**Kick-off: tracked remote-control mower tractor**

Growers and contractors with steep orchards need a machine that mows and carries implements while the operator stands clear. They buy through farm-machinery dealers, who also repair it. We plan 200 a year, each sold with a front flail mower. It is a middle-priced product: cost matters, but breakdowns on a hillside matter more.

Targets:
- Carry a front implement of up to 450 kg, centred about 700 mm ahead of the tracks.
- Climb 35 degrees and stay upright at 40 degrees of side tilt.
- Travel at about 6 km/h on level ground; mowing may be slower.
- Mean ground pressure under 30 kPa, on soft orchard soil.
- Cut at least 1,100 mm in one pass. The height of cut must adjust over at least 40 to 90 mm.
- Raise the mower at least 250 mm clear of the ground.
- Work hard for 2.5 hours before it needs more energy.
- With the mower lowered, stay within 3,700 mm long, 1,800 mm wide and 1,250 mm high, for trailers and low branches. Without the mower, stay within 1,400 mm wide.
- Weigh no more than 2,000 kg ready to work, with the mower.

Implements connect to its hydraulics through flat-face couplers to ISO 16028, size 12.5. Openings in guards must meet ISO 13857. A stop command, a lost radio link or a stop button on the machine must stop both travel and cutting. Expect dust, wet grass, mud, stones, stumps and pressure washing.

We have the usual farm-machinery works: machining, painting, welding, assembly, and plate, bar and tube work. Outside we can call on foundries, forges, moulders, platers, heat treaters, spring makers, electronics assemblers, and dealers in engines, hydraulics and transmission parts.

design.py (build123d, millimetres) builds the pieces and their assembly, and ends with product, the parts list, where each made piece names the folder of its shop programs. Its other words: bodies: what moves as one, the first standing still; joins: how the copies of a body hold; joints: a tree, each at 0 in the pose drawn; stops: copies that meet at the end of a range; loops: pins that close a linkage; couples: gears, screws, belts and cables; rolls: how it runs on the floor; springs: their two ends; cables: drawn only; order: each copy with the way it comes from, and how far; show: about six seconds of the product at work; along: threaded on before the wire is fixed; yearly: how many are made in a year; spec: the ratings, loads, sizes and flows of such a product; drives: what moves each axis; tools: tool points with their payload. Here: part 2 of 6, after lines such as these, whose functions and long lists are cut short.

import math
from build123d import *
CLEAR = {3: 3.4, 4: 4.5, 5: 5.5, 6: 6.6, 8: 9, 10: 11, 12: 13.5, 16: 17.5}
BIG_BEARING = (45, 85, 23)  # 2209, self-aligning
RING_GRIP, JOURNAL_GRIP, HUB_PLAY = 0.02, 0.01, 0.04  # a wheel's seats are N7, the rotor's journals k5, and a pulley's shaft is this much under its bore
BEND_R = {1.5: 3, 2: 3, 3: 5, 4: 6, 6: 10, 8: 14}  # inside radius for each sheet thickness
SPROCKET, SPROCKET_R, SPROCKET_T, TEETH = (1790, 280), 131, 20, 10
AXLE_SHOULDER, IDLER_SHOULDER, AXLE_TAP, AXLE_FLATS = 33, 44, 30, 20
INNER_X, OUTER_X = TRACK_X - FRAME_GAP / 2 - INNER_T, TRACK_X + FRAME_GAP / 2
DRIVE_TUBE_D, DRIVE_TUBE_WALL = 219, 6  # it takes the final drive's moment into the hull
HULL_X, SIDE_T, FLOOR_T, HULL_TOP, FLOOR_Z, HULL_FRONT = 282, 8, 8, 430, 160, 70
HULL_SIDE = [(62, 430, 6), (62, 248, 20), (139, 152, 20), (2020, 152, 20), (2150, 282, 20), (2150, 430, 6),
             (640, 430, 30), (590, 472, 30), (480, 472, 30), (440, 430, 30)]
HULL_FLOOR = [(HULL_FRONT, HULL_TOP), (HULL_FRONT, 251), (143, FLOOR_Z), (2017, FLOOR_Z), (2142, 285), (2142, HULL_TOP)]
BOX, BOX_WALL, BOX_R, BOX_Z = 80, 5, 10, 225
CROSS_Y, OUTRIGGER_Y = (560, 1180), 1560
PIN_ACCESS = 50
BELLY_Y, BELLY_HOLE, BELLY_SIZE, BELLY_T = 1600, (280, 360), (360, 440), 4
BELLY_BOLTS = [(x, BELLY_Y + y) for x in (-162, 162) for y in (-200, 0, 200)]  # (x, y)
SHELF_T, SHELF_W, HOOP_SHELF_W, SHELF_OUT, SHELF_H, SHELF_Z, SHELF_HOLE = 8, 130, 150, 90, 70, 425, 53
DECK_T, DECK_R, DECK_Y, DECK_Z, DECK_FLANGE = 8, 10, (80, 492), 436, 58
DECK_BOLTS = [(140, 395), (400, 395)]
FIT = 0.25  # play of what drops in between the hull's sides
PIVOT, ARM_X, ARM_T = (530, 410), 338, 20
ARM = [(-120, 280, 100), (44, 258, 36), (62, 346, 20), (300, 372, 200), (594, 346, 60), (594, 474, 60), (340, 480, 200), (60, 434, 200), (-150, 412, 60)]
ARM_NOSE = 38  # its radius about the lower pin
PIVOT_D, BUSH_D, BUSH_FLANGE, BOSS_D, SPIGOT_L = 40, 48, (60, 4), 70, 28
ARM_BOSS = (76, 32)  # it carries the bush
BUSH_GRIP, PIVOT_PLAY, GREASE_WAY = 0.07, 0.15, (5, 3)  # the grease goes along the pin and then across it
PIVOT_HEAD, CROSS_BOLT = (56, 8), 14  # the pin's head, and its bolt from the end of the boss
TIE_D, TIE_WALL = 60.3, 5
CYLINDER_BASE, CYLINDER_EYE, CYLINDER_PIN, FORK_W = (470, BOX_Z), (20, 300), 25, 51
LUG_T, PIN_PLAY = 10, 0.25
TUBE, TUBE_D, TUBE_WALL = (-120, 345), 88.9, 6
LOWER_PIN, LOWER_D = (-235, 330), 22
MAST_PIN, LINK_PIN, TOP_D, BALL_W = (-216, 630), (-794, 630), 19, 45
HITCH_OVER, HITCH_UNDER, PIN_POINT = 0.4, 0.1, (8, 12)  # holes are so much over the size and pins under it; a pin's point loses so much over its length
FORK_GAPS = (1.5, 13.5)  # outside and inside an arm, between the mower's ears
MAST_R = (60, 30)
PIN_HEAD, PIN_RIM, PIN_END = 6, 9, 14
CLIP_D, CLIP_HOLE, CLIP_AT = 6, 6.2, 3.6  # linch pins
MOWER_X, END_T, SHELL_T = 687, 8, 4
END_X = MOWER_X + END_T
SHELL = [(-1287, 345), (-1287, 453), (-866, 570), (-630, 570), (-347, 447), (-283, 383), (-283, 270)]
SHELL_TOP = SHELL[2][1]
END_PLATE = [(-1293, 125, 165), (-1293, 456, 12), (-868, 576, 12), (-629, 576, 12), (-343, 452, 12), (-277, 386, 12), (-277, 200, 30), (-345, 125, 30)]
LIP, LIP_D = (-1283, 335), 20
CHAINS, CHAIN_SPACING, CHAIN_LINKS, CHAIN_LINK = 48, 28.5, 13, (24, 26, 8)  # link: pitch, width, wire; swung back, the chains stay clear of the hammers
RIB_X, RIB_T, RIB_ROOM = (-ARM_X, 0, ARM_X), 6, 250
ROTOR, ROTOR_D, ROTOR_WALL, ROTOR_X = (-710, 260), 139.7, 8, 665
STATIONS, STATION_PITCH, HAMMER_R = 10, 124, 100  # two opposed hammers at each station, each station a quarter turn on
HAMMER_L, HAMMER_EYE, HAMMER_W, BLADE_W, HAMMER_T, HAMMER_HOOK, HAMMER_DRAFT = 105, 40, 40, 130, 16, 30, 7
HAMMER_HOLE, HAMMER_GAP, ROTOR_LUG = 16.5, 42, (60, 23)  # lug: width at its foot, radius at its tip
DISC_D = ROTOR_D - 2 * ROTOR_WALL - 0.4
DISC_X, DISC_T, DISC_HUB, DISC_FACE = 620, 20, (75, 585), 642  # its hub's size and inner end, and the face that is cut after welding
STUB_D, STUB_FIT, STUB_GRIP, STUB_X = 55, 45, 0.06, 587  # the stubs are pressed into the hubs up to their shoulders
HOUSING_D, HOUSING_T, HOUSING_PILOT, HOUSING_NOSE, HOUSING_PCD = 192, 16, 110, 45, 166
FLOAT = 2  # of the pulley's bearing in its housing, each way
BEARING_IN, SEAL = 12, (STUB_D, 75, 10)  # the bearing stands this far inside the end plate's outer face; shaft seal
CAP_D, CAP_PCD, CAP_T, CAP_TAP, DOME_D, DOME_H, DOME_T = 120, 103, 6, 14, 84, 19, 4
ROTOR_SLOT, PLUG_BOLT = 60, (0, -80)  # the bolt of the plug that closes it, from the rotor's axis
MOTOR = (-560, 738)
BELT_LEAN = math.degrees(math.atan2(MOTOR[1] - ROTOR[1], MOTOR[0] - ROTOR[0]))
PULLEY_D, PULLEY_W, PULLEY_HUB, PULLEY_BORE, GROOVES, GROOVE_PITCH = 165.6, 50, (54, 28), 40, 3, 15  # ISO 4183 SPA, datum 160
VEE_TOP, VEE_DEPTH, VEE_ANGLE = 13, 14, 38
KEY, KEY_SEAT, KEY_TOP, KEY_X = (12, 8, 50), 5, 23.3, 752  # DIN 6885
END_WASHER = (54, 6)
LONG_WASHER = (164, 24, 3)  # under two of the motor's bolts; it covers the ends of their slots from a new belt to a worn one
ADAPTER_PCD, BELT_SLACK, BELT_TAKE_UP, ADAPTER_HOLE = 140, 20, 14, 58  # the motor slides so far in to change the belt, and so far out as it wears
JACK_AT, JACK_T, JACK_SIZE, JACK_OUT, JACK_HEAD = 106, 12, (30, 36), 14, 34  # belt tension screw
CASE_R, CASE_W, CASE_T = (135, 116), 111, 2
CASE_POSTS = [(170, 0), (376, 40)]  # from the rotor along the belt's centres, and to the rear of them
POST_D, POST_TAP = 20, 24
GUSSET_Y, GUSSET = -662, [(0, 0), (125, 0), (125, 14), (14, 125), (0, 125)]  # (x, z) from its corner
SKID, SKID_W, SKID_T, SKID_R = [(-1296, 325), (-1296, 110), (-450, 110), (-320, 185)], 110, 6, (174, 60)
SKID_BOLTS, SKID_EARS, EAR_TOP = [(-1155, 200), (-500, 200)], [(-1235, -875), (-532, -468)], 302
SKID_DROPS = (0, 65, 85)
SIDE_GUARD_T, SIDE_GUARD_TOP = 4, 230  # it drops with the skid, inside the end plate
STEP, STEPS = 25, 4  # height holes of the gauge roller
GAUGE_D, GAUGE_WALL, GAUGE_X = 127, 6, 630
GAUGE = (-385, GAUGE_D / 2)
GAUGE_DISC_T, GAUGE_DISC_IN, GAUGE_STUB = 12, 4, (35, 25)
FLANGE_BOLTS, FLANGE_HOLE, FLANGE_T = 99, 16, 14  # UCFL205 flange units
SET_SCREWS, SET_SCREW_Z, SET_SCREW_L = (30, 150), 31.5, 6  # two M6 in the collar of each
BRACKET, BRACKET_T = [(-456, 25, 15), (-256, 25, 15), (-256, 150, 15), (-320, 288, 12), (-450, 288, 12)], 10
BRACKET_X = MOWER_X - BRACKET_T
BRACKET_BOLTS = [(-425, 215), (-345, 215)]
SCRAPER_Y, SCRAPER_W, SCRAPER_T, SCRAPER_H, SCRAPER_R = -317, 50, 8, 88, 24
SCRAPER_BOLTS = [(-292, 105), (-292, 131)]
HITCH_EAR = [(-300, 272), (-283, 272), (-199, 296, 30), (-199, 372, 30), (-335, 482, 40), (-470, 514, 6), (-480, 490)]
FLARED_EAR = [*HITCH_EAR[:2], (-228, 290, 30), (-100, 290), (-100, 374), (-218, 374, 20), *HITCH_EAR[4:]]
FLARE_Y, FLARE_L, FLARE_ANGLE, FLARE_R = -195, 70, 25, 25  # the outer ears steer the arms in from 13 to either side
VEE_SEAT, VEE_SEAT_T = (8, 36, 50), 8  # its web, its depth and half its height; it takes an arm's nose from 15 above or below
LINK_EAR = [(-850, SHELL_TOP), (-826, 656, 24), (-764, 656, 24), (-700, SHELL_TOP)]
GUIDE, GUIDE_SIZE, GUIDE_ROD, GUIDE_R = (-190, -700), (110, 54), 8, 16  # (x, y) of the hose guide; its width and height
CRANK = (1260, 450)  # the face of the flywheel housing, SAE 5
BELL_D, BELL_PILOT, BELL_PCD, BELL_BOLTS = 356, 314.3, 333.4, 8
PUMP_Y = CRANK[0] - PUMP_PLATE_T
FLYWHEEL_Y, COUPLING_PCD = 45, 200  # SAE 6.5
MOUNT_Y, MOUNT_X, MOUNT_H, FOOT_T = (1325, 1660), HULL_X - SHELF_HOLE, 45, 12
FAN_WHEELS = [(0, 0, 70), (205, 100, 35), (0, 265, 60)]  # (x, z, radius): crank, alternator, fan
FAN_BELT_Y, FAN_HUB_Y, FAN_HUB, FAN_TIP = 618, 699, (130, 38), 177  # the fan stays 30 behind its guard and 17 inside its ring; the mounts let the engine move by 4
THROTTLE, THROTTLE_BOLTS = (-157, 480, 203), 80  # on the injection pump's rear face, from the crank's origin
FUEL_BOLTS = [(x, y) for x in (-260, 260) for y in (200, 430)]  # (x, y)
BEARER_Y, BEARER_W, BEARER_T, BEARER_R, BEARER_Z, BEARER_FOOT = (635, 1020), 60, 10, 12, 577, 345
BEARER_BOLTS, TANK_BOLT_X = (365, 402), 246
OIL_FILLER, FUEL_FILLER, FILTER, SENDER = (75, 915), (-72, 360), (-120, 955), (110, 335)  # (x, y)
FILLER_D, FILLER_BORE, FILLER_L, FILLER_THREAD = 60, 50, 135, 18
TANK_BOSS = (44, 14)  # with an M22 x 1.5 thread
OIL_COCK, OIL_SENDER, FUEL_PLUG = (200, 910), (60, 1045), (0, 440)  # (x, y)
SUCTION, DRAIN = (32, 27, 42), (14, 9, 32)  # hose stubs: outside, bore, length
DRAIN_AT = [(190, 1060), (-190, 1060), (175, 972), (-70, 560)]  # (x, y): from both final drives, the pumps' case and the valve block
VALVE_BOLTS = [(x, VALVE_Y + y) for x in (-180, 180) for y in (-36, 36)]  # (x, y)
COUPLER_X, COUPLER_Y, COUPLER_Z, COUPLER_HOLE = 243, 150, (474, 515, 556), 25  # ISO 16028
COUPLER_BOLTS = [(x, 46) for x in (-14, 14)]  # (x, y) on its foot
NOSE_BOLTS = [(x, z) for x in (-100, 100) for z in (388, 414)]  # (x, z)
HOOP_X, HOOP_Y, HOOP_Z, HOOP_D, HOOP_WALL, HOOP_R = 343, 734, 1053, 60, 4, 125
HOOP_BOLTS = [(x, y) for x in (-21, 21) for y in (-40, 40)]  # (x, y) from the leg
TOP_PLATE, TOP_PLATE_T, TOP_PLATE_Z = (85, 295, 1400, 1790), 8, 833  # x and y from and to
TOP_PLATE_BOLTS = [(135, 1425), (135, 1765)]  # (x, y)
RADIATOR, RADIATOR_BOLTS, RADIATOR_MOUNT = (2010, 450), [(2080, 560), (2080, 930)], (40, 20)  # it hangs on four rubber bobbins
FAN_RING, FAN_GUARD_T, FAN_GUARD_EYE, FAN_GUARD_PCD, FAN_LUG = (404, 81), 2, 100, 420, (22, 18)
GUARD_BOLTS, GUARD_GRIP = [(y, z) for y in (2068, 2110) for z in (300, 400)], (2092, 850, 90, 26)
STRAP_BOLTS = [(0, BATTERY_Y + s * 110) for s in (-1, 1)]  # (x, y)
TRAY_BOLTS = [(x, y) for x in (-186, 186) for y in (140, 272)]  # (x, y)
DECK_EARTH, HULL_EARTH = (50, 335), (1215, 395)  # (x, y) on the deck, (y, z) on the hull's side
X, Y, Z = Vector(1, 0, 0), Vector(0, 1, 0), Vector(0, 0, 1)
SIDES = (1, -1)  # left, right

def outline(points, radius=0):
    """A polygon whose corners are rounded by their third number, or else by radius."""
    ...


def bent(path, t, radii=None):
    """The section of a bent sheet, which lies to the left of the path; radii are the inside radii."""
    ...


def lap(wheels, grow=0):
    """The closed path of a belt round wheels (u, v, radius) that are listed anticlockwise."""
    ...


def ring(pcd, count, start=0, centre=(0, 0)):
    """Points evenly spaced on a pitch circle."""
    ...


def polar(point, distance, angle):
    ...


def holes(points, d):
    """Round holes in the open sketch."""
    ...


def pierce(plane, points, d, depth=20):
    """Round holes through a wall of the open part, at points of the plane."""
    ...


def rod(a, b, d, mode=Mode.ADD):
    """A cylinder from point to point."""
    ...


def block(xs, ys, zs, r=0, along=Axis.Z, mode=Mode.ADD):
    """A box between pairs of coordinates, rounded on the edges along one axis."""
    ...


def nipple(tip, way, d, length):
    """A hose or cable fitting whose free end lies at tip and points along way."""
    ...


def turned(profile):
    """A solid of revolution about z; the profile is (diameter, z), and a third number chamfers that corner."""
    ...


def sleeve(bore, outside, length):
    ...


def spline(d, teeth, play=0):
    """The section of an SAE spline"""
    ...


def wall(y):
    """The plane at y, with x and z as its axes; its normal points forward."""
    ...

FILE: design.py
# ================================================================ hull
def make_hull_side():
    with BuildPart() as part:
        with BuildSketch(Plane.YZ):
            add(outline(HULL_SIDE))
            with Locations(*[(y, BOX_Z) for y in CROSS_Y]):
                RectangleRounded(BOX + 0.4, BOX + 0.4, BOX_R, mode=Mode.SUBTRACT)
            holes([PIVOT], TIE_D - 2 * TIE_WALL)
            holes([CYLINDER_BASE], PIN_ACCESS)
            holes([SPROCKET], DRIVE_TUBE_D - 2 * DRIVE_TUBE_WALL)
            holes(DECK_BOLTS, CLEAR[8])
            holes([(y, z) for y in BEARER_Y for z in BEARER_BOLTS], CLEAR[10])
            holes(GUARD_BOLTS, CLEAR[12])
            holes([HULL_EARTH], 8)
        extrude(amount=SIDE_T)
    return part.part


def make_hull_floor():
    """Front wall, floor and rear wall in one, with a hatch under the sump."""
    with BuildPart() as part:
        extrude(Plane.YZ * bent(HULL_FLOOR, FLOOR_T), HULL_X, both=True)
        with BuildSketch(Plane.XY.offset(FLOOR_Z)):
            with Locations((0, BELLY_Y)):
                RectangleRounded(*BELLY_HOLE, 30)
        extrude(amount=FLOOR_T, mode=Mode.SUBTRACT)
        pierce(Plane.XY.offset(FLOOR_Z), BELLY_BOLTS + FUEL_BOLTS, 8)
        pierce(Plane.XY.offset(FLOOR_Z), [FUEL_PLUG], TANK_BOSS[0] + 10)
        pierce(Plane.XY.offset(FLOOR_Z), [OIL_COCK], DRAIN[1])
        pierce(wall(HULL_FRONT), NOSE_BOLTS, 8)
    return part.part


def make_belly_plate():
    with BuildPart() as part:
        with BuildSketch():
            with Locations((0, BELLY_Y)):
                RectangleRounded(*BELLY_SIZE, 20)
            holes(BELLY_BOLTS, CLEAR[8])
            holes([(0, BELLY_Y + 120)], 40)
        extrude(amount=BELLY_T)
    return part.part


def box_tube(length):
    with BuildPart() as part:
        with BuildSketch(Plane.YZ):
            RectangleRounded(BOX, BOX, BOX_R)
            RectangleRounded(BOX - 2 * BOX_WALL, BOX - 2 * BOX_WALL, BOX_R - BOX_WALL, mode=Mode.SUBTRACT)
        extrude(amount=length / 2, both=True)
    return part.part


def round_tube(d, thick, half):
    with BuildPart() as part:
        with BuildSketch(Plane.YZ):
            Circle(d / 2)
            if thick:
                Circle(d / 2 - thick, mode=Mode.SUBTRACT)
        extrude(amount=half, both=True)
    return part.part


def make_cross_member():
    return box_tube(2 * INNER_X)


def make_outrigger():
    return box_tube(INNER_X - HULL_X - SIDE_T)


def make_drive_tube():
    return round_tube(DRIVE_TUBE_D, DRIVE_TUBE_WALL, (INNER_X - HULL_X - SIDE_T) / 2)


def make_tie_tube():
    return round_tube(TIE_D, TIE_WALL, HULL_X)


BOSS_L = ARM_X - ARM_BOSS[1] / 2 - BUSH_FLANGE[1] - HULL_X - SIDE_T - 0.5


def make_pivot_boss():
    """z = 0 is the hull's outer face; a cross bolt holds the pin in it."""
    spigot = TIE_D - 2 * TIE_WALL - 0.3
    with BuildPart() as part:
        add(turned([(PIVOT_D, -SPIGOT_L), (spigot, -SPIGOT_L, 1), (spigot, 0), (BOSS_D, 0), (BOSS_D, BOSS_L, 1), (PIVOT_D, BOSS_L, 1)]))
        pierce(Plane.XZ, [(0, BOSS_L - CROSS_BOLT)], CLEAR[10], BOSS_D)
    return part.part


def shelf(width):
    """A channel whose legs taper; its origin is on top, where it meets the hull's side."""
    half = width / 2
    with BuildPart() as part:
        extrude(Plane.YZ * bent([(half, -SHELF_H), (half, 0), (-half, 0), (-half, -SHELF_H)], SHELF_T, [10, 10]), SHELF_OUT)
        chamfer(part.edges().filter_by(Axis.Y).group_by(Axis.Z)[0].group_by(Axis.X)[-1], 22)
    return part.part


def make_engine_shelf():
    with BuildPart() as part:
        add(shelf(SHELF_W))
        pierce(Plane.XY, [(SHELF_HOLE, 0)], CLEAR[12])
    return part.part


def make_hoop_shelf():
    with BuildPart() as part:
        add(shelf(HOOP_SHELF_W))
        pierce(Plane.XY, [(HOOP_X - HULL_X - SIDE_T + x, y) for x, y in HOOP_BOLTS], CLEAR[12])
    return part.part


def make_cylinder_lug():
    back = CROSS_Y[0] - BOX / 2
    y, z = CYLINDER_BASE
    with BuildPart() as part:
        with BuildSketch(Plane.YZ):
            add(outline([(back, z - 30), (back, z + 30), (y - 30, z + 30, 28), (y - 30, z - 30, 28)]))
            holes([CYLINDER_BASE], CYLINDER_PIN)
        extrude(amount=LUG_T)
    return part.part


def make_deck():
    half, low = HULL_X - FIT, DECK_Z - DECK_FLANGE
    with BuildPart() as part:
        extrude(wall(DECK_Y[1]) * bent([(half, low), (half, DECK_Z), (-half, DECK_Z), (-half, low)], DECK_T, [DECK_R] * 2), DECK_Y[1] - DECK_Y[0])
        pierce(Plane.YZ, DECK_BOLTS, 8, HULL_X)
        top = Plane.XY.offset(DECK_Z)
        pierce(top, [FUEL_FILLER], FILLER_D + 10)
        pierce(top, [SENDER], TANK_BOSS[0] + 20)
        pierce(top, VALVE_BOLTS + TRAY_BOLTS + STRAP_BOLTS + COUPLER_FEET + [DECK_EARTH], 8)
    return part.part


COUPLER_FEET = [(s * COUPLER_X + x, COUPLER_Y + y) for s in SIDES for x, y in COUPLER_BOLTS]


# ================================================================ lift and coupler
def make_lift_arm():
    """Its nose is round about the pin, and seats in a vee on the implement."""
    tangent = lambda p, s: math.degrees(math.atan2(p[1] - LOWER_PIN[1], p[0] - LOWER_PIN[0]) + s * math.acos(ARM_NOSE / math.dist(p[:2], LOWER_PIN)))
    upper, lower = tangent(ARM[-1], 1), tangent(ARM[0], -1) + 360
    nose = polar(LOWER_PIN, ARM_NOSE / math.cos(math.radians(lower - upper) / 2), (upper + lower) / 2)
    with BuildPart() as part:
        with BuildSketch(Plane.YZ):
            add(outline([*ARM, (*nose, ARM_NOSE)]))
            holes([PIVOT], ARM_BOSS[0] + 0.3)
            holes([CYLINDER_EYE], CYLINDER_PIN)
            holes([LOWER_PIN], LOWER_D + HITCH_OVER)
        extrude(amount=ARM_T)
    return part.part


def make_lift_tube():
    return round_tube(TUBE_D, TUBE_WALL, ARM_X - ARM_T / 2)


def make_mast_plate():
    with BuildPart() as part:
        with BuildSketch(Plane.YZ):
            add(Face(lap([(*TUBE, MAST_R[0]), (*MAST_PIN, MAST_R[1])])))
            holes([TUBE], TUBE_D + 0.4)
            holes([MAST_PIN], TOP_D + HITCH_OVER)
        extrude(amount=LUG_T)
    return part.part


def make_arm_boss():
    d, length = ARM_BOSS
    return turned([(BUSH_D, 0, 1), (d, 0, 1), (d, length, 1), (BUSH_D, length, 1)])


def make_pivot_bush():
    """Pressed into the arm's boss."""
    (rim, t), length = BUSH_FLANGE, ARM_BOSS[1]
    return turned([(PIVOT_D, -t, 0.5), (rim, -t, 0.5), (rim, 0), (BUSH_D + BUSH_GRIP, 0), (BUSH_D + BUSH_GRIP, length, 0.8), (PIVOT_D, length, 0.5)])


PIVOT_HEAD_X = ARM_X + ARM_BOSS[1] / 2 + 0.5
PIVOT_BOLT_X = HULL_X + SIDE_T + BOSS_L - CROSS_BOLT


def make_pivot_pin():
    d, length = PIVOT_D - PIVOT_PLAY, PIVOT_HEAD_X - HULL_X - SIDE_T + SPIGOT_L
    along, across = GREASE_WAY
    with BuildPart() as part:
        add(turned([(0, -length), (d, -length, 2), (d, 0), (PIVOT_HEAD[0], 0), (*PIVOT_HEAD, 1), (6, PIVOT_HEAD[1]), (6, -2), (along, -2), (along, -20), (0, -20)]))
        pierce(Plane.XZ, [(0, PIVOT_BOLT_X - PIVOT_HEAD_X)], CLEAR[10], d)
        pierce(Plane.XZ, [(0, ARM_X - PIVOT_HEAD_X)], across, d)
    return part.part


def make_grease_nipple():
    with BuildPart() as part:
        add(turned([(0, -5.5), (6, -5.5), (6, 0), (5, 0), (5, 6), (6.5, 7.5), (5, 10), (0, 10)]))
        with BuildSketch():
            RegularPolygon(3.5, 6, major_radius=False)
        extrude(amount=3)
    return part.part


def clevis_pin(size, grip, play, point):
    """A headed pin with a tapered point and a cross hole for its linch pin; z = 0 is under the head."""
    d, plain = size - play, grip + PIN_END
    with BuildPart() as part:
        add(turned([(0, -plain - point[1]), (d - point[0], -plain - point[1]), (d, -plain), (d, 0), (size + PIN_RIM, 0), (size + PIN_RIM, PIN_HEAD, 1), (0, PIN_HEAD)]))
        pierce(Plane.XZ, [(0, -grip - CLIP_AT)], CLIP_HOLE, size)
    return part.part


LOWER_GRIP, TOP_GRIP = ARM_T + sum(FORK_GAPS) + 2 * LUG_T, BALL_W + 2 * LUG_T
EAR_X = ARM_X + ARM_T / 2 + FORK_GAPS[0]  # the inner face of the outer ear


def make_cylinder_pin():
    return clevis_pin(CYLINDER_PIN, FORK_W, PIN_PLAY, (4, 2))


def make_lower_pin():
    return clevis_pin(LOWER_D, LOWER_GRIP, HITCH_UNDER, PIN_POINT)


def make_top_pin():
    return clevis_pin(TOP_D, TOP_GRIP, HITCH_UNDER, PIN_POINT)


CYLINDER_L = math.dist(CYLINDER_BASE, CYLINDER_EYE)
CYLINDER_WAY = Vector(0, CYLINDER_EYE[0] - CYLINDER_BASE[0], CYLINDER_EYE[1] - CYLINDER_BASE[1]).normalized()
CYLINDER_PORTS = (170, 290)  # along the barrel


def make_cylinder_barrel():
    """50 bore, 90 stroke; z runs from the base pin toward the rod, y is up. Each port has a tee, of which the outer mouth is plugged."""
    eye = FORK_W - 2 * LUG_T - 1
    with BuildPart() as part:
        add(turned([(0, 44), (60, 44, 6), (60, 305), (66, 305), (66, 340, 3), (28.1, 340), (28.1, 300), (50, 300), (50, 178), (0, 178)]))
        rod((-eye / 2, 0, 0), (eye / 2, 0, 0), 50)
        block((-eye / 2, eye / 2), (-20, 20), (0, 46))
        rod((-eye, 0, 0), (eye, 0, 0), CYLINDER_PIN, Mode.SUBTRACT)
        for s in CYLINDER_PORTS:
            block((-38, 38), (27, 43), (s - 10, s + 10), 4, Axis.X)
    return part.part


def make_cylinder_rod():
    with BuildPart() as part:
        add(turned([(0, 194), (49.9, 194), (49.9, 224), (28, 224), (28, CYLINDER_L - 62), (0, CYLINDER_L - 62)]))
        block((-FORK_W / 2, FORK_W / 2), (-22, 22), (CYLINDER_L - 64, CYLINDER_L + 23), 16, Axis.X)
        block((-ARM_T / 2 - 0.5, ARM_T / 2 + 0.5), (-30, 30), (CYLINDER_L - 48, CYLINDER_L + 30), mode=Mode.SUBTRACT)
        rod((-FORK_W, 0, CYLINDER_L), (FORK_W, 0, CYLINDER_L), CYLINDER_PIN, Mode.SUBTRACT)
    return part.part


LINK_L = MAST_PIN[0] - LINK_PIN[0]


def make_link_end():
    """A ball end with an M24 shank along z; the pin lies along x."""
    with BuildPart() as part:
        rod((-11, 0, 0), (11, 0, 0), 54)
        rod((0.5 - BALL_W / 2, 0, 0), (BALL_W / 2 - 0.5, 0, 0), 32)
        rod((0, 0, 20), (0, 0, 170), 24)
        rod((-BALL_W, 0, 0), (BALL_W, 0, 0), TOP_D + HITCH_OVER, Mode.SUBTRACT)
    return part.part


def make_link_barrel():
    with BuildPart() as part:
        add(turned([(24, 85), (30, 85), (34, 125), (34, LINK_L - 125), (30, LINK_L - 85), (24, LINK_L - 85)]))
        pierce(Plane.XZ, [(0, LINK_L / 2)], 12)
    return part.part


# ================================================================ mower shell
def shell_region(inside):
    """All that lies within the shell's outer or inner face."""
    face = outline([(*p, BEND_R[SHELL_T] + SHELL_T) for p in SHELL[1:-1]] + [(SHELL[-1][0], 0), (SHELL[0][0], 0)])
    return offset(face, -SHELL_T, mode=Mode.PRIVATE) if inside else face


def make_mower_shell():
    with BuildPart() as part:
        extrude(Plane.YZ * bent(SHELL[::-1], SHELL_T), MOWER_X, both=True)
        pierce(Plane.XY.offset(SHELL_TOP), ring(GUIDE_SIZE[0], 2, 90, GUIDE), GUIDE_ROD + 0.2)
    return part.part


def make_lip_bar():
    return round_tube(LIP_D, 0, MOWER_X)


def make_chain():
    """Its first link is cut open and welded under the lip; the links are drawn 1 closer than they are, as one stiff body."""
    pitch, wide, wire = CHAIN_LINK
    with BuildPart() as part:
        for k in range(CHAIN_LINKS):
            with BuildSketch((Plane.XZ, Plane.YZ)[k % 2]):
                with Locations((0, -(pitch - 1) * k)):
                    SlotOverall(pitch + 2 * wire, wide, rotation=90)
                    SlotOverall(pitch, wide - 2 * wire, rotation=90, mode=Mode.SUBTRACT)
            extrude(amount=wire / 2, both=True)
        block((-wide, wide), (-wide, wide), (0, wide), mode=Mode.SUBTRACT)
    return part.part


def make_shell_rib():
    inner = shell_region(True)
    with BuildPart() as part:
        with BuildSketch(Plane.YZ):
            add(inner)
            holes([ROTOR], 2 * RIB_ROOM)
            add(outline([(-1350, -10), (-250, -10), (-250, 285), (-330, 285), (-520, 410), (-900, 410), (-1350, 370)]), mode=Mode.SUBTRACT)
        extrude(amount=RIB_T / 2, both=True)
    return part.part


def end_plate_holes():
    """The rotor is lifted in through the slot, which a plug then closes."""
    holes([ROTOR], HOUSING_PILOT + 0.3)
    with Locations(ROTOR):
        Rectangle(ROTOR_SLOT, ROTOR[1], align=(Align.CENTER, Align.MAX), mode=Mode.SUBTRACT)
    holes(ring(HOUSING_PCD, 4, 45, ROTOR) + SKID_BOLTS + BRACKET_BOLTS, CLEAR[12])


def make_left_end_plate():
    with BuildPart() as part:
        with BuildSketch(Plane.YZ):
            add(outline(END_PLATE))
            end_plate_holes()
        extrude(amount=END_T)
    return part.part


def make_slot_plug():
    """Its origin is the rotor's axis."""
    with BuildPart() as part:
        with BuildSketch():
            Rectangle(ROTOR_SLOT - 2 * FIT, ROTOR[1] - END_PLATE[0][1], align=(Align.CENTER, Align.MAX))
            holes([(0, 0)], HOUSING_PILOT + 0.3)
            holes([PLUG_BOLT], 8)
        extrude(amount=-END_T)
    return part.part


CASE_WHEELS = [(*ROTOR, CASE_R[0]), (*MOTOR, CASE_R[1])]
POSTS = [polar(polar(ROTOR, along, BELT_LEAN), across, BELT_LEAN - 90) for along, across in CASE_POSTS]
ADAPTER_BOLTS = ring(ADAPTER_PCD, 4, BELT_LEAN + 45, MOTOR)


def make_right_end_plate():
    """It rises behind the belt case and carries the motor in slots, by which the belt is tensioned."""
    with BuildPart() as part:
        with BuildSketch(Plane.YZ):
            add(outline(END_PLATE))
            add(Face(lap([(*ROTOR, CASE_R[0] - 2), (*MOTOR, CASE_R[1] + 4)])))
            add(Face(lap([(*polar(ROTOR, 150, BELT_LEAN), CASE_R[0]), (*MOTOR, CASE_R[1] + 4)])))
            end_plate_holes()
            for points, width in ((ADAPTER_BOLTS, CLEAR[12]), ([MOTOR], ADAPTER_HOLE)):
                with Locations(*[polar(p, (BELT_TAKE_UP - BELT_SLACK) / 2, BELT_LEAN) for p in points]):
                    SlotCenterToCenter(BELT_SLACK + BELT_TAKE_UP, width, rotation=BELT_LEAN, mode=Mode.SUBTRACT)
            holes(POSTS, CLEAR[10])
        extrude(amount=END_T)
    return part.part


def make_motor_gusset():
    with BuildPart() as part:
        extrude(Plane.XZ * outline(GUSSET), END_T)
    return part.part


def make_jack_lug():
    with BuildPart() as part:
        with BuildSketch():
            add(outline([(0, -JACK_SIZE[1] / 2), (JACK_SIZE[0], -JACK_SIZE[1] / 2, 8), (JACK_SIZE[0], JACK_SIZE[1] / 2, 8), (0, JACK_SIZE[1] / 2)]))
            holes([(JACK_OUT, 0)], 12)
        extrude(amount=JACK_T)
    return part.part


def ear_face(corners):
    outer = shell_region(False)
    with BuildSketch() as face:
        add(outline(corners))
        add(outer, mode=Mode.SUBTRACT)
        holes([LOWER_PIN], LOWER_D + HITCH_OVER)
    return Plane.YZ * face.sketch


def make_hitch_ear():
    face = ear_face(HITCH_EAR)
    with BuildPart() as part:
        extrude(face, LUG_T)
    return part.part


def make_left_flared_ear():
    """Its tail is bent outward."""
    face = ear_face(FLARED_EAR)
    plan = bent([polar((0, FLARE_Y), FLARE_L, 90 - FLARE_ANGLE), (0, FLARE_Y), (0, ROTOR[0])], LUG_T, [FLARE_R])
    with BuildPart() as part:
        extrude(plan, SHELL_TOP, dir=Z)
        extrude(face, FLARE_L, both=True, mode=Mode.INTERSECT)
        fillet([edge for edge in part.edges() if abs(edge.length - LUG_T) < 0.01 and edge.center().Y > FLARE_Y + FLARE_L / 2], 16)
    return part.part


def make_right_flared_ear():
    return mirror(make_left_flared_ear(), Plane.YZ)


def make_hitch_seat():
    """With the arm's nose in this vee, the pin's holes are in line."""
    (y, z), (web, deep, half), back = LOWER_PIN, VEE_SEAT, SHELL[-1][0]
    flank = lambda out: (back + out, (ARM_NOSE + 0.1) * math.sqrt(2) + back + out - y)
    upper = [flank(web), flank(deep), (back + deep, half), (back, half)]
    with BuildPart() as part:
        with BuildSketch(Plane.YZ):
            add(outline([(u, z - v) for u, v in reversed(upper)] + [(u, z + v) for u, v in upper]))
        extrude(amount=VEE_SEAT_T / 2, both=True)
    return part.part


def make_link_ear():
    with BuildPart() as part:
        with BuildSketch(Plane.YZ):
            add(outline(LINK_EAR))
            holes([LINK_PIN], TOP_D + HITCH_OVER)
        extrude(amount=LUG_T)
    return part.part


def arch(half, high, r, d, thick=0):
    """A rod or tube bent to a U that stands on z = 0."""
    with BuildPart() as part:
        with BuildLine(Plane.XZ):
            FilletPolyline((-half, 0), (-half, high), (half, high), (half, 0), radius=r)
        with BuildSketch(Plane((-half, 0, 0))):
            Circle(d / 2)
            if thick:
                Circle(d / 2 - thick, mode=Mode.SUBTRACT)
        sweep()
    return part.part


def make_hose_guide():
    return arch(GUIDE_SIZE[0] / 2, GUIDE_SIZE[1], GUIDE_R, GUIDE_ROD)


def make_skid():
    with BuildPart() as part:
        extrude(Plane.YZ * bent(SKID, SKID_T, SKID_R), SKID_W)
    return part.part


def above_runner(corners, bolts):
    """A plate that ends on the skid's runner, with the holes by which the skid is set."""
    front, sole = SKID[0][0] + SKID_T, SKID[1][1] + SKID_T
    with BuildSketch() as face:
        add(outline(corners))
        add(outline([(front, sole, SKID_R[0]), (0, sole), (0, SHELL_TOP), (front, SHELL_TOP)]), mode=Mode.INTERSECT)
        holes([(y, z + drop) for y, z in bolts for drop in SKID_DROPS], CLEAR[12])
    return Plane.YZ * face.sketch


def skid_ear(k):
    front, rear = SKID_EARS[k]
    face = above_runner([(front, 0), (rear, 0), (rear, EAR_TOP, 12), (front, EAR_TOP, 12)], [SKID_BOLTS[k]])
    with BuildPart() as part:
        extrude(face, SKID_T)
    return part.part


def make_front_skid_ear():
    return skid_ear(0)


def make_rear_skid_ear():
    return skid_ear(1)


def make_side_guard():
    """It closes the gap between the end plate and the lowered skid; its top is notched round the bearing housing and its nuts."""
    (front, a), (b, rear) = SKID_EARS
    (nut, high), room = polar((0, ROTOR[1]), HOUSING_PCD / 2, -45), 14
    notch = [(nut + room, SIDE_GUARD_TOP, 6), (nut + room, high - room, 10), (nut - room, high - room, 10), (nut - room, high, 3)]
    top = [(ROTOR[0] + u, *rest) for u, *rest in notch] + [(ROTOR[0] - u, *rest) for u, *rest in reversed(notch)]
    face = above_runner([(front, 0), (rear, 0), (rear, EAR_TOP, 12), (b, EAR_TOP, 12), (b, SIDE_GUARD_TOP, 12), *top, (a, SIDE_GUARD_TOP, 12), (a, EAR_TOP, 12), (front, EAR_TOP, 12)], SKID_BOLTS)
    with BuildPart() as part:
        extrude(face, SIDE_GUARD_T)
    return part.part


# ================================================================ rotor
# It is balanced with its hammers on, by small weights welded to the tube, which are not drawn
def make_rotor_tube():
    return round_tube(ROTOR_D, ROTOR_WALL, ROTOR_X)


def rotor_disc(bore, face):
    """z is the distance from the rotor's middle."""
    (hub, inner), outer = DISC_HUB, DISC_X + DISC_T
    return turned([(bore, inner), (hub, inner, 1), (hub, DISC_X), (DISC_D, DISC_X, 1), (DISC_D, outer, 1), (hub, outer), (hub, face), (bore, face)])


def make_rotor_disc():
    """Both hubs are bored and faced in line after all welding, so that the stubs run true."""
    return rotor_disc(STUB_FIT, DISC_FACE)


SHOULDER_X = END_X - BEARING_IN
RING_X = SHOULDER_X + BIG_BEARING[2]  # the locating bearing's outer face
HUB_X = RING_X + FLOAT  # the floating one's, on which the pulley bears
PULLEY_X = HUB_X + PULLEY_HUB[1] + PULLEY_W  # the pulley's outer face
JOURNAL_D = BIG_BEARING[0] + JOURNAL_GRIP
STUB_ROOT = [(0, STUB_X), (STUB_FIT + STUB_GRIP, STUB_X, 1.5), (STUB_FIT + STUB_GRIP, DISC_FACE), (STUB_D, DISC_FACE, 0.5)]


def make_idle_stub():
    """z is the distance from the rotor's middle."""
    end = RING_X - 0.5
    return turned([*STUB_ROOT, (STUB_D, SHOULDER_X, 1), (JOURNAL_D, SHOULDER_X), (JOURNAL_D, end, 1), (12, end), (12, end - AXLE_TAP), (0, end - AXLE_TAP)])


def keyseat():
    with BuildSketch(Plane.YZ.offset(PULLEY_BORE / 2 - KEY_SEAT)) as seat:
        with Locations((0, KEY_X)):
            SlotOverall(KEY[2], KEY[0], rotation=90)
    extrude(seat.sketch, KEY[1], mode=Mode.SUBTRACT)


def make_drive_stub():
    end, d = PULLEY_X - 1, PULLEY_BORE - HUB_PLAY
    with BuildPart() as part:
        add(turned([*STUB_ROOT, (STUB_D, SHOULDER_X + FLOAT, 1), (JOURNAL_D, SHOULDER_X + FLOAT), (JOURNAL_D, HUB_X - 0.5, 1),
                    (d, HUB_X - 0.5), (d, end, 1), (12, end), (12, end - AXLE_TAP), (0, end - AXLE_TAP)]))
        keyseat()
    return part.part


def make_key():
    with BuildPart() as part:
        with BuildSketch(Plane.YZ):
            SlotOverall(KEY[2], KEY[0], rotation=90)
        extrude(amount=KEY[1])
    return part.part


def make_rotor_lug():
    """Its origin is on the rotor's axis, and y points outward."""
    foot, r = ROTOR_LUG
    with BuildPart() as part:
        with BuildSketch(Plane.YZ):
            add(Face(lap([(ROTOR_D / 2 - 10, 0, foot / 2), (HAMMER_R, 0, r)])))
            holes([(0, 0)], ROTOR_D)
            holes([(HAMMER_R, 0)], HAMMER_HOLE)
        extrude(amount=LUG_T / 2, both=True)
    return part.part


def hammer_forging():
    """The eye lies along x, the blade toward y, and its hooked edge toward z; the dies part at z = 0."""
    lean, half, r = math.tan(math.radians(HAMMER_DRAFT)), HAMMER_T / 2, HAMMER_EYE / 2
    edge = HAMMER_L - HAMMER_HOOK * lean
    plan = [(HAMMER_W / 2, -2 * r), (HAMMER_W / 2, 0.36 * HAMMER_L, 20), (BLADE_W / 2, 0.72 * HAMMER_L, 16), (BLADE_W / 2, HAMMER_L + r)]
    plan = outline(plan + [(-p[0], *p[1:]) for p in reversed(plan)])
    with BuildPart(mode=Mode.PRIVATE) as drafted:
        for way in SIDES:
            extrude(plan, 1.2 * HAMMER_HOOK, dir=Z * way, taper=HAMMER_DRAFT)
    with BuildPart() as part:
        with BuildSketch(Plane.YZ):
            add(outline([(-r - 1.5, 0), (-r + 1, -r, 16), (r - 4, -r, 16), (r + 10, -half, 8), (HAMMER_L - half * lean, -half, 3), (HAMMER_L, 0),
                         (edge, HAMMER_HOOK), (edge - 2, HAMMER_HOOK), (0.76 * HAMMER_L, half, 10), (r + 10, half, 8), (r - 4, r, 16), (-r + 1, r, 16)]))
        extrude(amount=BLADE_W, both=True)
        add(drafted.part, mode=Mode.INTERSECT)
    return part.part


def make_hammer():
    with BuildPart() as part:
        add(hammer_forging())
        pierce(Plane.YZ, [(0, 0)], HAMMER_HOLE, HAMMER_W)
    return part.part


def make_bearing_housing():
    """z = 0 is the end plate's outer face; the nose reaches into the rotor's tube and keeps grass off the seal."""
    floor = -BEARING_IN - SEAL[2] - 2
    with BuildPart() as part:
        add(turned([(STUB_D + 2, -HOUSING_NOSE), (HOUSING_PILOT, -HOUSING_NOSE, 2), (HOUSING_PILOT, 0), (HOUSING_D, 0), (HOUSING_D, HOUSING_T, 2),
                    (BIG_BEARING[1], HOUSING_T, 1), (BIG_BEARING[1], -BEARING_IN), (SEAL[1], -BEARING_IN, 0.8), (SEAL[1], floor), (STUB_D + 2, floor)]))
        pierce(Plane.XY, ring(HOUSING_PCD, 4, 45), CLEAR[12], HOUSING_T)
        pierce(Plane.XY, [PLUG_BOLT], CLEAR[8], HOUSING_T)
        pierce(Plane.XY.offset(HOUSING_T), ring(CAP_PCD, 4), 6, CAP_TAP)
    return part.part


CAP_SPIGOT = END_X + HOUSING_T - RING_X
RING_SPIGOT = CAP_SPIGOT - 2 * FLOAT


def make_bearing_cover():
    """Its spigot clamps the outer ring of the locating bearing."""
    spigot, inside = BIG_BEARING[1] - 0.2, DOME_D - 10
    with BuildPart() as part:
        add(turned([(0, DOME_H - DOME_T), (inside, DOME_H - DOME_T), (inside, -CAP_SPIGOT), (spigot, -CAP_SPIGOT, 0.5), (spigot, 0), (CAP_D, 0), (CAP_D, CAP_T, 1),
                    (DOME_D, CAP_T), (DOME_D, DOME_H, 3), (0, DOME_H)]))
        pierce(Plane.XY, ring(CAP_PCD, 4), CLEAR[6], CAP_T)
    return part.part


def make_bearing_ring():
    """The open cover at the pulley; it leaves that bearing room to float."""
    spigot, bore = BIG_BEARING[1] - 0.2, PULLEY_HUB[0] + 1
    with BuildPart() as part:
        add(turned([(bore, -RING_SPIGOT), (spigot, -RING_SPIGOT, 0.3), (spigot, 0), (CAP_D, 0), (CAP_D, CAP_T, 1), (bore, CAP_T, 0.5)]))
        pierce(Plane.XY, ring(CAP_PCD, 4), CLEAR[6], CAP_T)
    return part.part


def make_end_washer():
    return sleeve(CLEAR[12], *END_WASHER)


# ================================================================ belt drive
VEES = [PULLEY_HUB[1] + PULLEY_W / 2 + GROOVE_PITCH * (k - (GROOVES - 1) / 2) for k in range(GROOVES)]


def vee_half(depth):
    return VEE_TOP / 2 - depth * math.tan(math.radians(VEE_ANGLE / 2))


def make_pulley():
    """z = 0 is the end of its hub."""
    hub, back, end, root = *PULLEY_HUB, PULLEY_HUB[1] + PULLEY_W, PULLEY_D - 2 * VEE_DEPTH
    grooves = [p for z in VEES for p in ((PULLEY_D, z - vee_half(0)), (root, z - vee_half(VEE_DEPTH)), (root, z + vee_half(VEE_DEPTH)), (PULLEY_D, z + vee_half(0)))]
    with BuildPart() as part:
        add(turned([(PULLEY_BORE, 0, 1), (hub, 0), (hub, back), (PULLEY_D, back, 1), *grooves, (PULLEY_D, end, 1), (PULLEY_BORE, end, 1)]))
        block((0, KEY_TOP), (-KEY[0] / 2, KEY[0] / 2), (0, end), mode=Mode.SUBTRACT)
    return part.part


def make_belt():
    """Three ribs under one band; it lies along x from the end of the pulley's hub."""
    path = lap([(*ROTOR, PULLEY_D / 2), (*MOTOR, PULLEY_D / 2)])
    ribs = [p for z in VEES for p in ((z - vee_half(-1), 1), (z - vee_half(10), -10), (z + vee_half(10), -10), (z + vee_half(-1), 1))]
    start = Plane.YZ.from_local_coords(polar(ROTOR, PULLEY_D / 2, BELT_LEAN - 90))
    with BuildPart() as part:
        with BuildSketch(Plane(start, x_dir=-X, z_dir=(0, *polar((0, 0), -1, BELT_LEAN)))):
            Polygon(*[(u, -v) for u, v in ribs], (ribs[-1][0], -3.5), (ribs[0][0], -3.5), align=None)
        sweep(path=Plane.YZ * path)
    return part.part


ADAPTER_END = 546  # from the middle to the motor's flange, SAE A
MOTOR_BOLTS = ring(106.4, 2)
MOTOR_PORTS = [(408, 40, 92, 24), (408, 104, 60, 24), (438, 36, 92, 14)]  # from the middle, to the rear, up, size: return, pressure and drain
HOSE_END = (9, 56)  # how far it screws on to its port, and how far it stands above it


def make_adapter():
    """The overhung-load adapter; z is the distance from the mower's middle."""
    with BuildPart() as part:
        add(turned([(82.6, ADAPTER_END), (134, ADAPTER_END, 2), (134, ADAPTER_END + 18), (114, ADAPTER_END + 24), (114, MOWER_X - 26), (170, MOWER_X - 20), (170, MOWER_X, 1),
                    (50.1, MOWER_X), (50.1, MOWER_X - 20), (60.2, MOWER_X - 20), (60.2, ADAPTER_END + 8), (82.6, ADAPTER_END + 8)]))
        pierce(Plane.XY.offset(MOWER_X), ring(ADAPTER_PCD, 4, 45 - BELT_LEAN), 12, 18)
        pierce(Plane.XY.offset(ADAPTER_END), MOTOR_BOLTS, 10, 17)
    return part.part


ADAPTER_ROW = ADAPTER_PCD / math.sqrt(8)  # from the motor's axis to each row of its bolts


def make_adapter_washer():
    """x runs along the slots, away from the rotor."""
    long, wide, t = LONG_WASHER
    with BuildPart() as part:
        with BuildSketch():
            with Locations((-BELT_SLACK / 2, 0)):
                SlotOverall(long, wide)
            holes([(s * ADAPTER_ROW, 0) for s in SIDES], CLEAR[12])
        extrude(amount=t)
    return part.part


def make_adapter_shaft():
    end, d = PULLEY_X - 1, PULLEY_BORE - HUB_PLAY
    with BuildPart() as part:
        add(turned([(0, ADAPTER_END + 10), (60, ADAPTER_END + 10), (60, MOWER_X - 20.1), (50, MOWER_X - 20.1), (50, HUB_X), (d, HUB_X), (d, end, 1), (12, end), (12, end - AXLE_TAP), (0, end - AXLE_TAP)]))
        keyseat()
        extrude(Plane.XY.offset(ADAPTER_END + 10) * spline(19, 11, 0.05), 28, mode=Mode.SUBTRACT)
    return part.part


def make_motor_case():
    with BuildPart() as part:
        add(turned([(0, 386), (112, 386, 8), (112, 448), (84, 452), (84, ADAPTER_END - 12), (82.5, ADAPTER_END - 12), (82.5, ADAPTER_END + 6), (22.1, ADAPTER_END + 6), (22.1, 510), (40.2, 510), (40.2, 470), (0, 470)]))
        with BuildSketch(Plane.XY.offset(ADAPTER_END)):
            add(Face(lap([(-53.2, 0, 13), (0, -1, 46), (53.2, 0, 13), (0, 1, 46)])))
            holes(MOTOR_BOLTS, CLEAR[10])
            holes([(0, 0)], 30)
        extrude(amount=-12)
        for z, y, up, d in MOTOR_PORTS:
            nipple((y, -up, z), -Y, d, 66)
        z, y, _, _ = MOTOR_PORTS[1]
        block((40, y + 15), (-15, 15), (z - 15, z + 15), 6)  # the pressure port's elbow
        pierce(Plane.XY.offset(386), ring(76, 4, 45), 14, 5)
    return part.part

def hose_end(d):
    """A swivel nut, its neck and the sleeve that is swaged on the hose; z = 0 is the tip of the port."""
    flats, (grip, long) = d * 1.25, HOSE_END
    with BuildPart() as part:
        add(turned([(d, -grip), (d + 2, -grip), (d + 2, grip), (d - 4, grip), (d - 4, grip + 5), (flats, grip + 5, 1.5), (flats, long, 1), (d / 2, long), (d / 2, 0), (d, 0)]))
        with BuildSketch():
            RegularPolygon(flats / 2, 6, major_radius=False)
            Circle(d / 2, mode=Mode.SUBTRACT)
        extrude(amount=grip, both=True)
    return part.part


def make_hose_end():
    return hose_end(MOTOR_PORTS[0][3])


def make_drain_hose_end():
    return hose_end(MOTOR_PORTS[2][3])


def make_motor_shaft():
    with BuildPart() as part:
        rod((0, 0, 470.1), (0, 0, 509.9), 40)
        rod((0, 0, 470.1), (0, 0, ADAPTER_END + 8), 22)
        extrude(Plane.XY.offset(ADAPTER_END + 8) * spline(19, 11), 26)
    return part.part


def make_case_wrap():
    """One strip, rolled at both ends, with its seam in the rear straight."""
    seam = polar(polar(ROTOR, math.dist(ROTOR, MOTOR) / 2, BELT_LEAN), sum(CASE_R) / 2, BELT_LEAN - 90)
    taper = math.degrees(math.asin((CASE_R[0] - CASE_R[1]) / math.dist(ROTOR, MOTOR)))
    with BuildPart() as part:
        with BuildSketch(Plane.YZ):
            add(Face(lap(CASE_WHEELS)))
            add(Face(lap(CASE_WHEELS, -CASE_T)), mode=Mode.SUBTRACT)
            with Locations(seam):
                Rectangle(0.6, 20, rotation=BELT_LEAN + taper, mode=Mode.SUBTRACT)
        extrude(amount=CASE_W)
    return part.part


def make_case_face():
    with BuildPart() as part:
        with BuildSketch(Plane.YZ):
            add(Face(lap(CASE_WHEELS)))
            holes(POSTS, CLEAR[10])
            with Locations(*[polar(polar(ROTOR, 60 + 24 * k, BELT_LEAN), 62 * s, BELT_LEAN + 90) for k in range(3, 13) for s in SIDES]):
                SlotOverall(50, 7, rotation=BELT_LEAN + 90, mode=Mode.SUBTRACT)
        extrude(amount=CASE_T)
    return part.part


def post(length, d):
    return turned([(0, POST_TAP), (d, POST_TAP), (d, 0), (POST_D, 0, 0.5), (POST_D, length, 0.5), (d, length), (d, length - POST_TAP), (0, length - POST_TAP)])


def make_case_post():
    return post(CASE_W, 10)


# ================================================================ gauge roller
def make_gauge_tube():
    return round_tube(GAUGE_D, GAUGE_WALL, GAUGE_X)


def make_gauge_disc():
    return sleeve(GAUGE_STUB[0] + 0.3, GAUGE_D - 2 * GAUGE_WALL - 0.4, GAUGE_DISC_T)


def make_gauge_stub():
    """z is the distance from the roller's middle."""
    (big, small), root, shoulder = GAUGE_STUB, GAUGE_X - 40, BRACKET_X - 36
    return turned([(0, root), (big, root, 1), (big, shoulder, 1), (small, shoulder), (small, BRACKET_X - 2, 1), (0, BRACKET_X - 2)])


def make_flange_housing():
    with BuildPart() as part:
        with BuildSketch():
            add(Face(lap([(-FLANGE_BOLTS / 2, 0, 15), (0, -1, 33), (FLANGE_BOLTS / 2, 0, 15), (0, 1, 33)])))
            holes(ring(FLANGE_BOLTS, 2), FLANGE_HOLE)
        extrude(amount=FLANGE_T)
        rod((0, 0, 0), (0, 0, 27), 66)
        rod((0, 0, 0), (0, 0, 27), 34.2, Mode.SUBTRACT)
    return part.part


def make_flange_insert():
    with BuildPart() as part:
        rod((0, 0, 2), (0, 0, 36), 34)
        rod((0, 0, 0), (0, 0, 36), GAUGE_STUB[1], Mode.SUBTRACT)
        for angle in SET_SCREWS:
            rod((0, 0, SET_SCREW_Z), (*polar((0, 0), 20, angle), SET_SCREW_Z), 6, Mode.SUBTRACT)
    return part.part


def make_set_screw():
    with BuildPart() as part:
        rod((0, 0, 0), (0, 0, -SET_SCREW_L), 6)
        with BuildSketch():
            RegularPolygon(1.5, 6, major_radius=False)
        extrude(amount=-2.5, mode=Mode.SUBTRACT)
    return part.part


def make_gauge_bracket():
    """Its two rows of holes set the height of cut from 30 to 105."""
    with BuildPart() as part:
        with BuildSketch(Plane.YZ):
            add(outline(BRACKET))
            holes([(y, z + STEP * (n - 1)) for y, z in BRACKET_BOLTS for n in range(STEPS)], CLEAR[12])
            holes(ring(FLANGE_BOLTS, 2, 0, GAUGE), CLEAR[12])
            holes(SCRAPER_BOLTS, 10)
        extrude(amount=BRACKET_T)
    return part.part


def make_scraper():
    low = GAUGE[1] - SCRAPER_T / 2
    path = [(-BRACKET_X, low + SCRAPER_H), (-BRACKET_X, low), (BRACKET_X, low), (BRACKET_X, low + SCRAPER_H)]
    with BuildPart() as part:
        extrude(wall(SCRAPER_Y + SCRAPER_W) * bent(path, SCRAPER_T, [SCRAPER_R] * 2), SCRAPER_W)
        pierce(Plane.YZ, SCRAPER_BOLTS, CLEAR[10], MOWER_X)
    return part.part


# ================================================================ engine and pumps
EXHAUST = (170, 460, 280)  # the manifold's flange, from the crank's origin
SILENCER_FOOT = (170, 170, 115)
FLANGE_SPAN = 42
THROTTLE_FEET = ring(THROTTLE_BOLTS, 2, 90, THROTTLE[::2])
CHARGE_PORT, CASE_PORT = (68, -339, 6), (84, DRAIN_AT[2][1] - PUMP_Y, 30)  # from the pumps' origin


def make_engine():
    """Four cylinders, 2.2 litres. Its origin is the crank's axis in the face of the flywheel housing."""
    foot = SHELF_Z + MOUNT_H - CRANK[1]
    pad = TOP_PLATE_Z - CRANK[1]
    with BuildPart() as part:
        rod((0, 0, 0), (0, 110, 0), BELL_D)
        block((-135, 135), (110, 570), (-90, 70), 14, Axis.Y)  # crankcase
        block((-112, 112), (110, 570), (60, 290), 14)  # block
        block((-112, 112), (150, 540), (-235, -90), 30)  # sump
        block((-100, 100), (115, 565), (290, 375), 10)  # head
        block((-72, 72), (130, 545), (360, 445), 26, Axis.Y)  # rocker cover
        rod((20, 200, 440), (20, 200, 468), 52)  # oil filler
        block((-125, 125), (570, 598), (-80, 210), 60, Axis.Y)  # gear case
        rod((0, 565, FAN_WHEELS[2][1]), (0, 606, FAN_WHEELS[2][1]), 110)  # water pump
        for y in MOUNT_Y:
            block((-MOUNT_X - 40, MOUNT_X + 40), (y - CRANK[0] - 36, y - CRANK[0] + 36), (foot, foot + FOOT_T), 20)
            pierce(Plane.XY.offset(foot), [(s * MOUNT_X, y - CRANK[0]) for s in SIDES], CLEAR[12])
        rod((132, 150, 300), (132, 490, 300), 54)  # exhaust manifold, with a branch to each cylinder
        for y in (175, 275, 375, 475):
            rod((90, y, 315), (132, y, 300), 42)
            rod((-84, y + 12, 370), (-96, y + 12, 412), 20)  # injector
        for (x, y, z), span in ((EXHAUST, (0, FLANGE_SPAN)), (SILENCER_FOOT, (24, 0))):
            block((100, x), (y - 30 - span[0], y + 30 + span[0]), (z - 16 - span[1], z + 16 + span[1]), 10, Axis.X)
            pierce(Plane.YZ.offset(x), [(y + s * span[0], z + s * span[1]) for s in SIDES], 10, 24)
        for x, y in TOP_PLATE_BOLTS:
            block((90, x + 18), (y - CRANK[0] - 16, y - CRANK[0] + 16), (345, pad), 8)
            pierce(Plane.XY.offset(pad), [(x, y - CRANK[0])], 10, 24)
        block((-165, -95), (160, 520), (300, 360), 20, Axis.Y)  # inlet manifold and its elbow
        block((-162, -102), (250, 310), (350, 515), 22, Axis.Y)
        rod((-110, 280, 485), (-85, 280, 485), 50)
        block((-152, -104), (376, 420), (350, 510), 18, Axis.Y)  # thermostat
        rod((-128, 410, 485), (-128, 450, 485), 38)
        block((-200, -105), (200, 480), (150, 255), 14, Axis.Y)  # injection pump
        pierce(wall(THROTTLE[1]), THROTTLE_FEET, 6, 16)
        rod((-170, 170, 180), (-170, 170, 285), 72)  # fuel filter
        for z in (215, 250):
            rod((-170, 110, z), (-170, 170, z), 12)
        rod((-178, 110, 62), (-178, 330, 62), 92)  # starter, solenoid and its two studs
        block((-178, -100), (110, 150), (30, 100))
        rod((-222, 130, 112), (-222, 260, 112), 52)
        for x, z in ((-236, 120), (-210, 120)):
            rod((x, 112, z), (x, 135, z), 10)
        rod((-100, 380, 95), (-215, 380, 95), 84)  # oil filter
        block((-235, -110), (470, 510), (40, 80), 16, Axis.Y)  # water inlet
        rod((-215, 500, 60), (-215, 545, 60), 38)
        x, z, _ = FAN_WHEELS[1]
        rod((x, 470, z), (x, 604, z), 122)  # alternator
        block((100, x), (560, 590), (z - 25, z + 25))
        block((60, 100), (90, 118), (250, 280), 4, Axis.Y)  # loom plug
        rod((0, 0, 0), (0, 100, 0), BELL_PILOT, Mode.SUBTRACT)
        pierce(Plane.XZ, ring(BELL_PCD, BELL_BOLTS, 22.5), 10, 24)
        rod((0, 0, 0), (0, 600, 0), 60.1, Mode.SUBTRACT)
        for x, z, _ in FAN_WHEELS[1:]:
            rod((x, 560, z), (x, 610, z), 20.1, Mode.SUBTRACT)
    return part.part


def fan_pulley(r):
    """It lies along z, which is the engine's y."""
    return [(2 * r + 10, FAN_BELT_Y - 9), (2 * r + 10, FAN_BELT_Y - 6), (2 * r, FAN_BELT_Y - 6), (2 * r, FAN_BELT_Y + 6), (2 * r + 10, FAN_BELT_Y + 6), (2 * r + 10, FAN_BELT_Y + 9)]


def make_crankshaft():
    with BuildPart() as part:
        add(turned([(0, FLYWHEEL_Y + 10), (70, FLYWHEEL_Y + 10), (70, FLYWHEEL_Y), (290, FLYWHEEL_Y, 3), (290, 92), (90, 92), (90, 99.9), (60, 99.9), (60, 598.1), (90, 598.1), (90, FAN_BELT_Y - 9),
                    *fan_pulley(FAN_WHEELS[0][2]), (0, FAN_BELT_Y + 9)]))
        pierce(Plane.XY.offset(FLYWHEEL_Y), ring(COUPLING_PCD, 6), 8, 18)
    return part.part


def make_alternator_pulley():
    return turned([(0, 560.1), (20, 560.1), (20, FAN_BELT_Y - 9), *fan_pulley(FAN_WHEELS[1][2]), (0, FAN_BELT_Y + 9)])


def make_fan():
    (hub, long), root = FAN_HUB, FAN_HUB[0] / 2 - 6
    with BuildPart() as part:
        add(turned([(0, 560.1), (20, 560.1), (20, FAN_BELT_Y - 9), *fan_pulley(FAN_WHEELS[2][2]), (60, FAN_BELT_Y + 9), (60, FAN_HUB_Y), (hub, FAN_HUB_Y), (hub, FAN_HUB_Y + long, 6), (0, FAN_HUB_Y + long)]))
        with Locations(*[Rot(0, 0, 360 * k / 7) * Pos((root + FAN_TIP) / 2, 0, FAN_HUB_Y + long / 2) * Rot(28, 0, 0) for k in range(7)]):
            Box(FAN_TIP - root, 66, 3)
    return part.part


def make_fan_belt():
    with BuildPart() as part:
        with BuildSketch(Plane.XZ):
            add(Face(lap(FAN_WHEELS, 7)))
            add(Face(lap(FAN_WHEELS)), mode=Mode.SUBTRACT)
        extrude(amount=5.5, both=True)
    return part.part


def make_belt_guard():
    """It is sold with the engine, and closes round the belt, the three pulleys and the fan's shaft; a collar on each side screens the eye of the fan's guard."""
    guard, gap = RADIATOR[0] - FAN_RING[1] - CRANK[0], 8
    front, rear, (_, fan, _) = FAN_BELT_Y - 12, FAN_BELT_Y + 14, FAN_WHEELS[2]
    with BuildPart() as part:
        extrude(wall(rear) * Face(lap(FAN_WHEELS, 16)), rear - front)
        extrude(wall(rear - 2) * Face(lap(FAN_WHEELS, 14)), rear - front - 4, mode=Mode.SUBTRACT)
        rod((0, rear - 2, fan), (0, FAN_HUB_Y - 6, fan), 70)
        for y in (guard - FAN_GUARD_T - gap, guard + gap + 2):
            rod((0, y - 2, fan), (0, y, fan), FAN_GUARD_EYE + 30)
        rod((0, rear - 2, fan), (0, FAN_HUB_Y, fan), 66, Mode.SUBTRACT)
        for (x, z, _), d in zip(FAN_WHEELS, (96, 26, 26)):
            pierce(wall(front), [(x, z)], d, 3)
    return part.part


def make_engine_mount():
    """Its steel bell is captive over the rubber, and is its own snubber."""
    return turned([(0, -26), (12, -26), (12, 0), (70, 0), (70, 4), (58, 8), (58, 14), (76, 14), (76, MOUNT_H, 6), (12, MOUNT_H), (12, MOUNT_H + 30), (0, MOUNT_H + 30)])


def make_throttle_actuator():
    """It moves the injection pump's rack against a spring, which shuts the fuel off."""
    with BuildPart() as part:
        with BuildSketch():
            add(Face(lap([(1, 0, 29), (0, THROTTLE_BOLTS / 2, 10), (-1, 0, 29), (0, -THROTTLE_BOLTS / 2, 10)])))
            holes(ring(THROTTLE_BOLTS, 2, 90), CLEAR[6])
        extrude(amount=8)
        add(turned([(0, 0), (56, 0), (56, 72, 4), (0, 72)]))
        nipple((-40, 0, 45), -X, 12, 16)
    return part.part
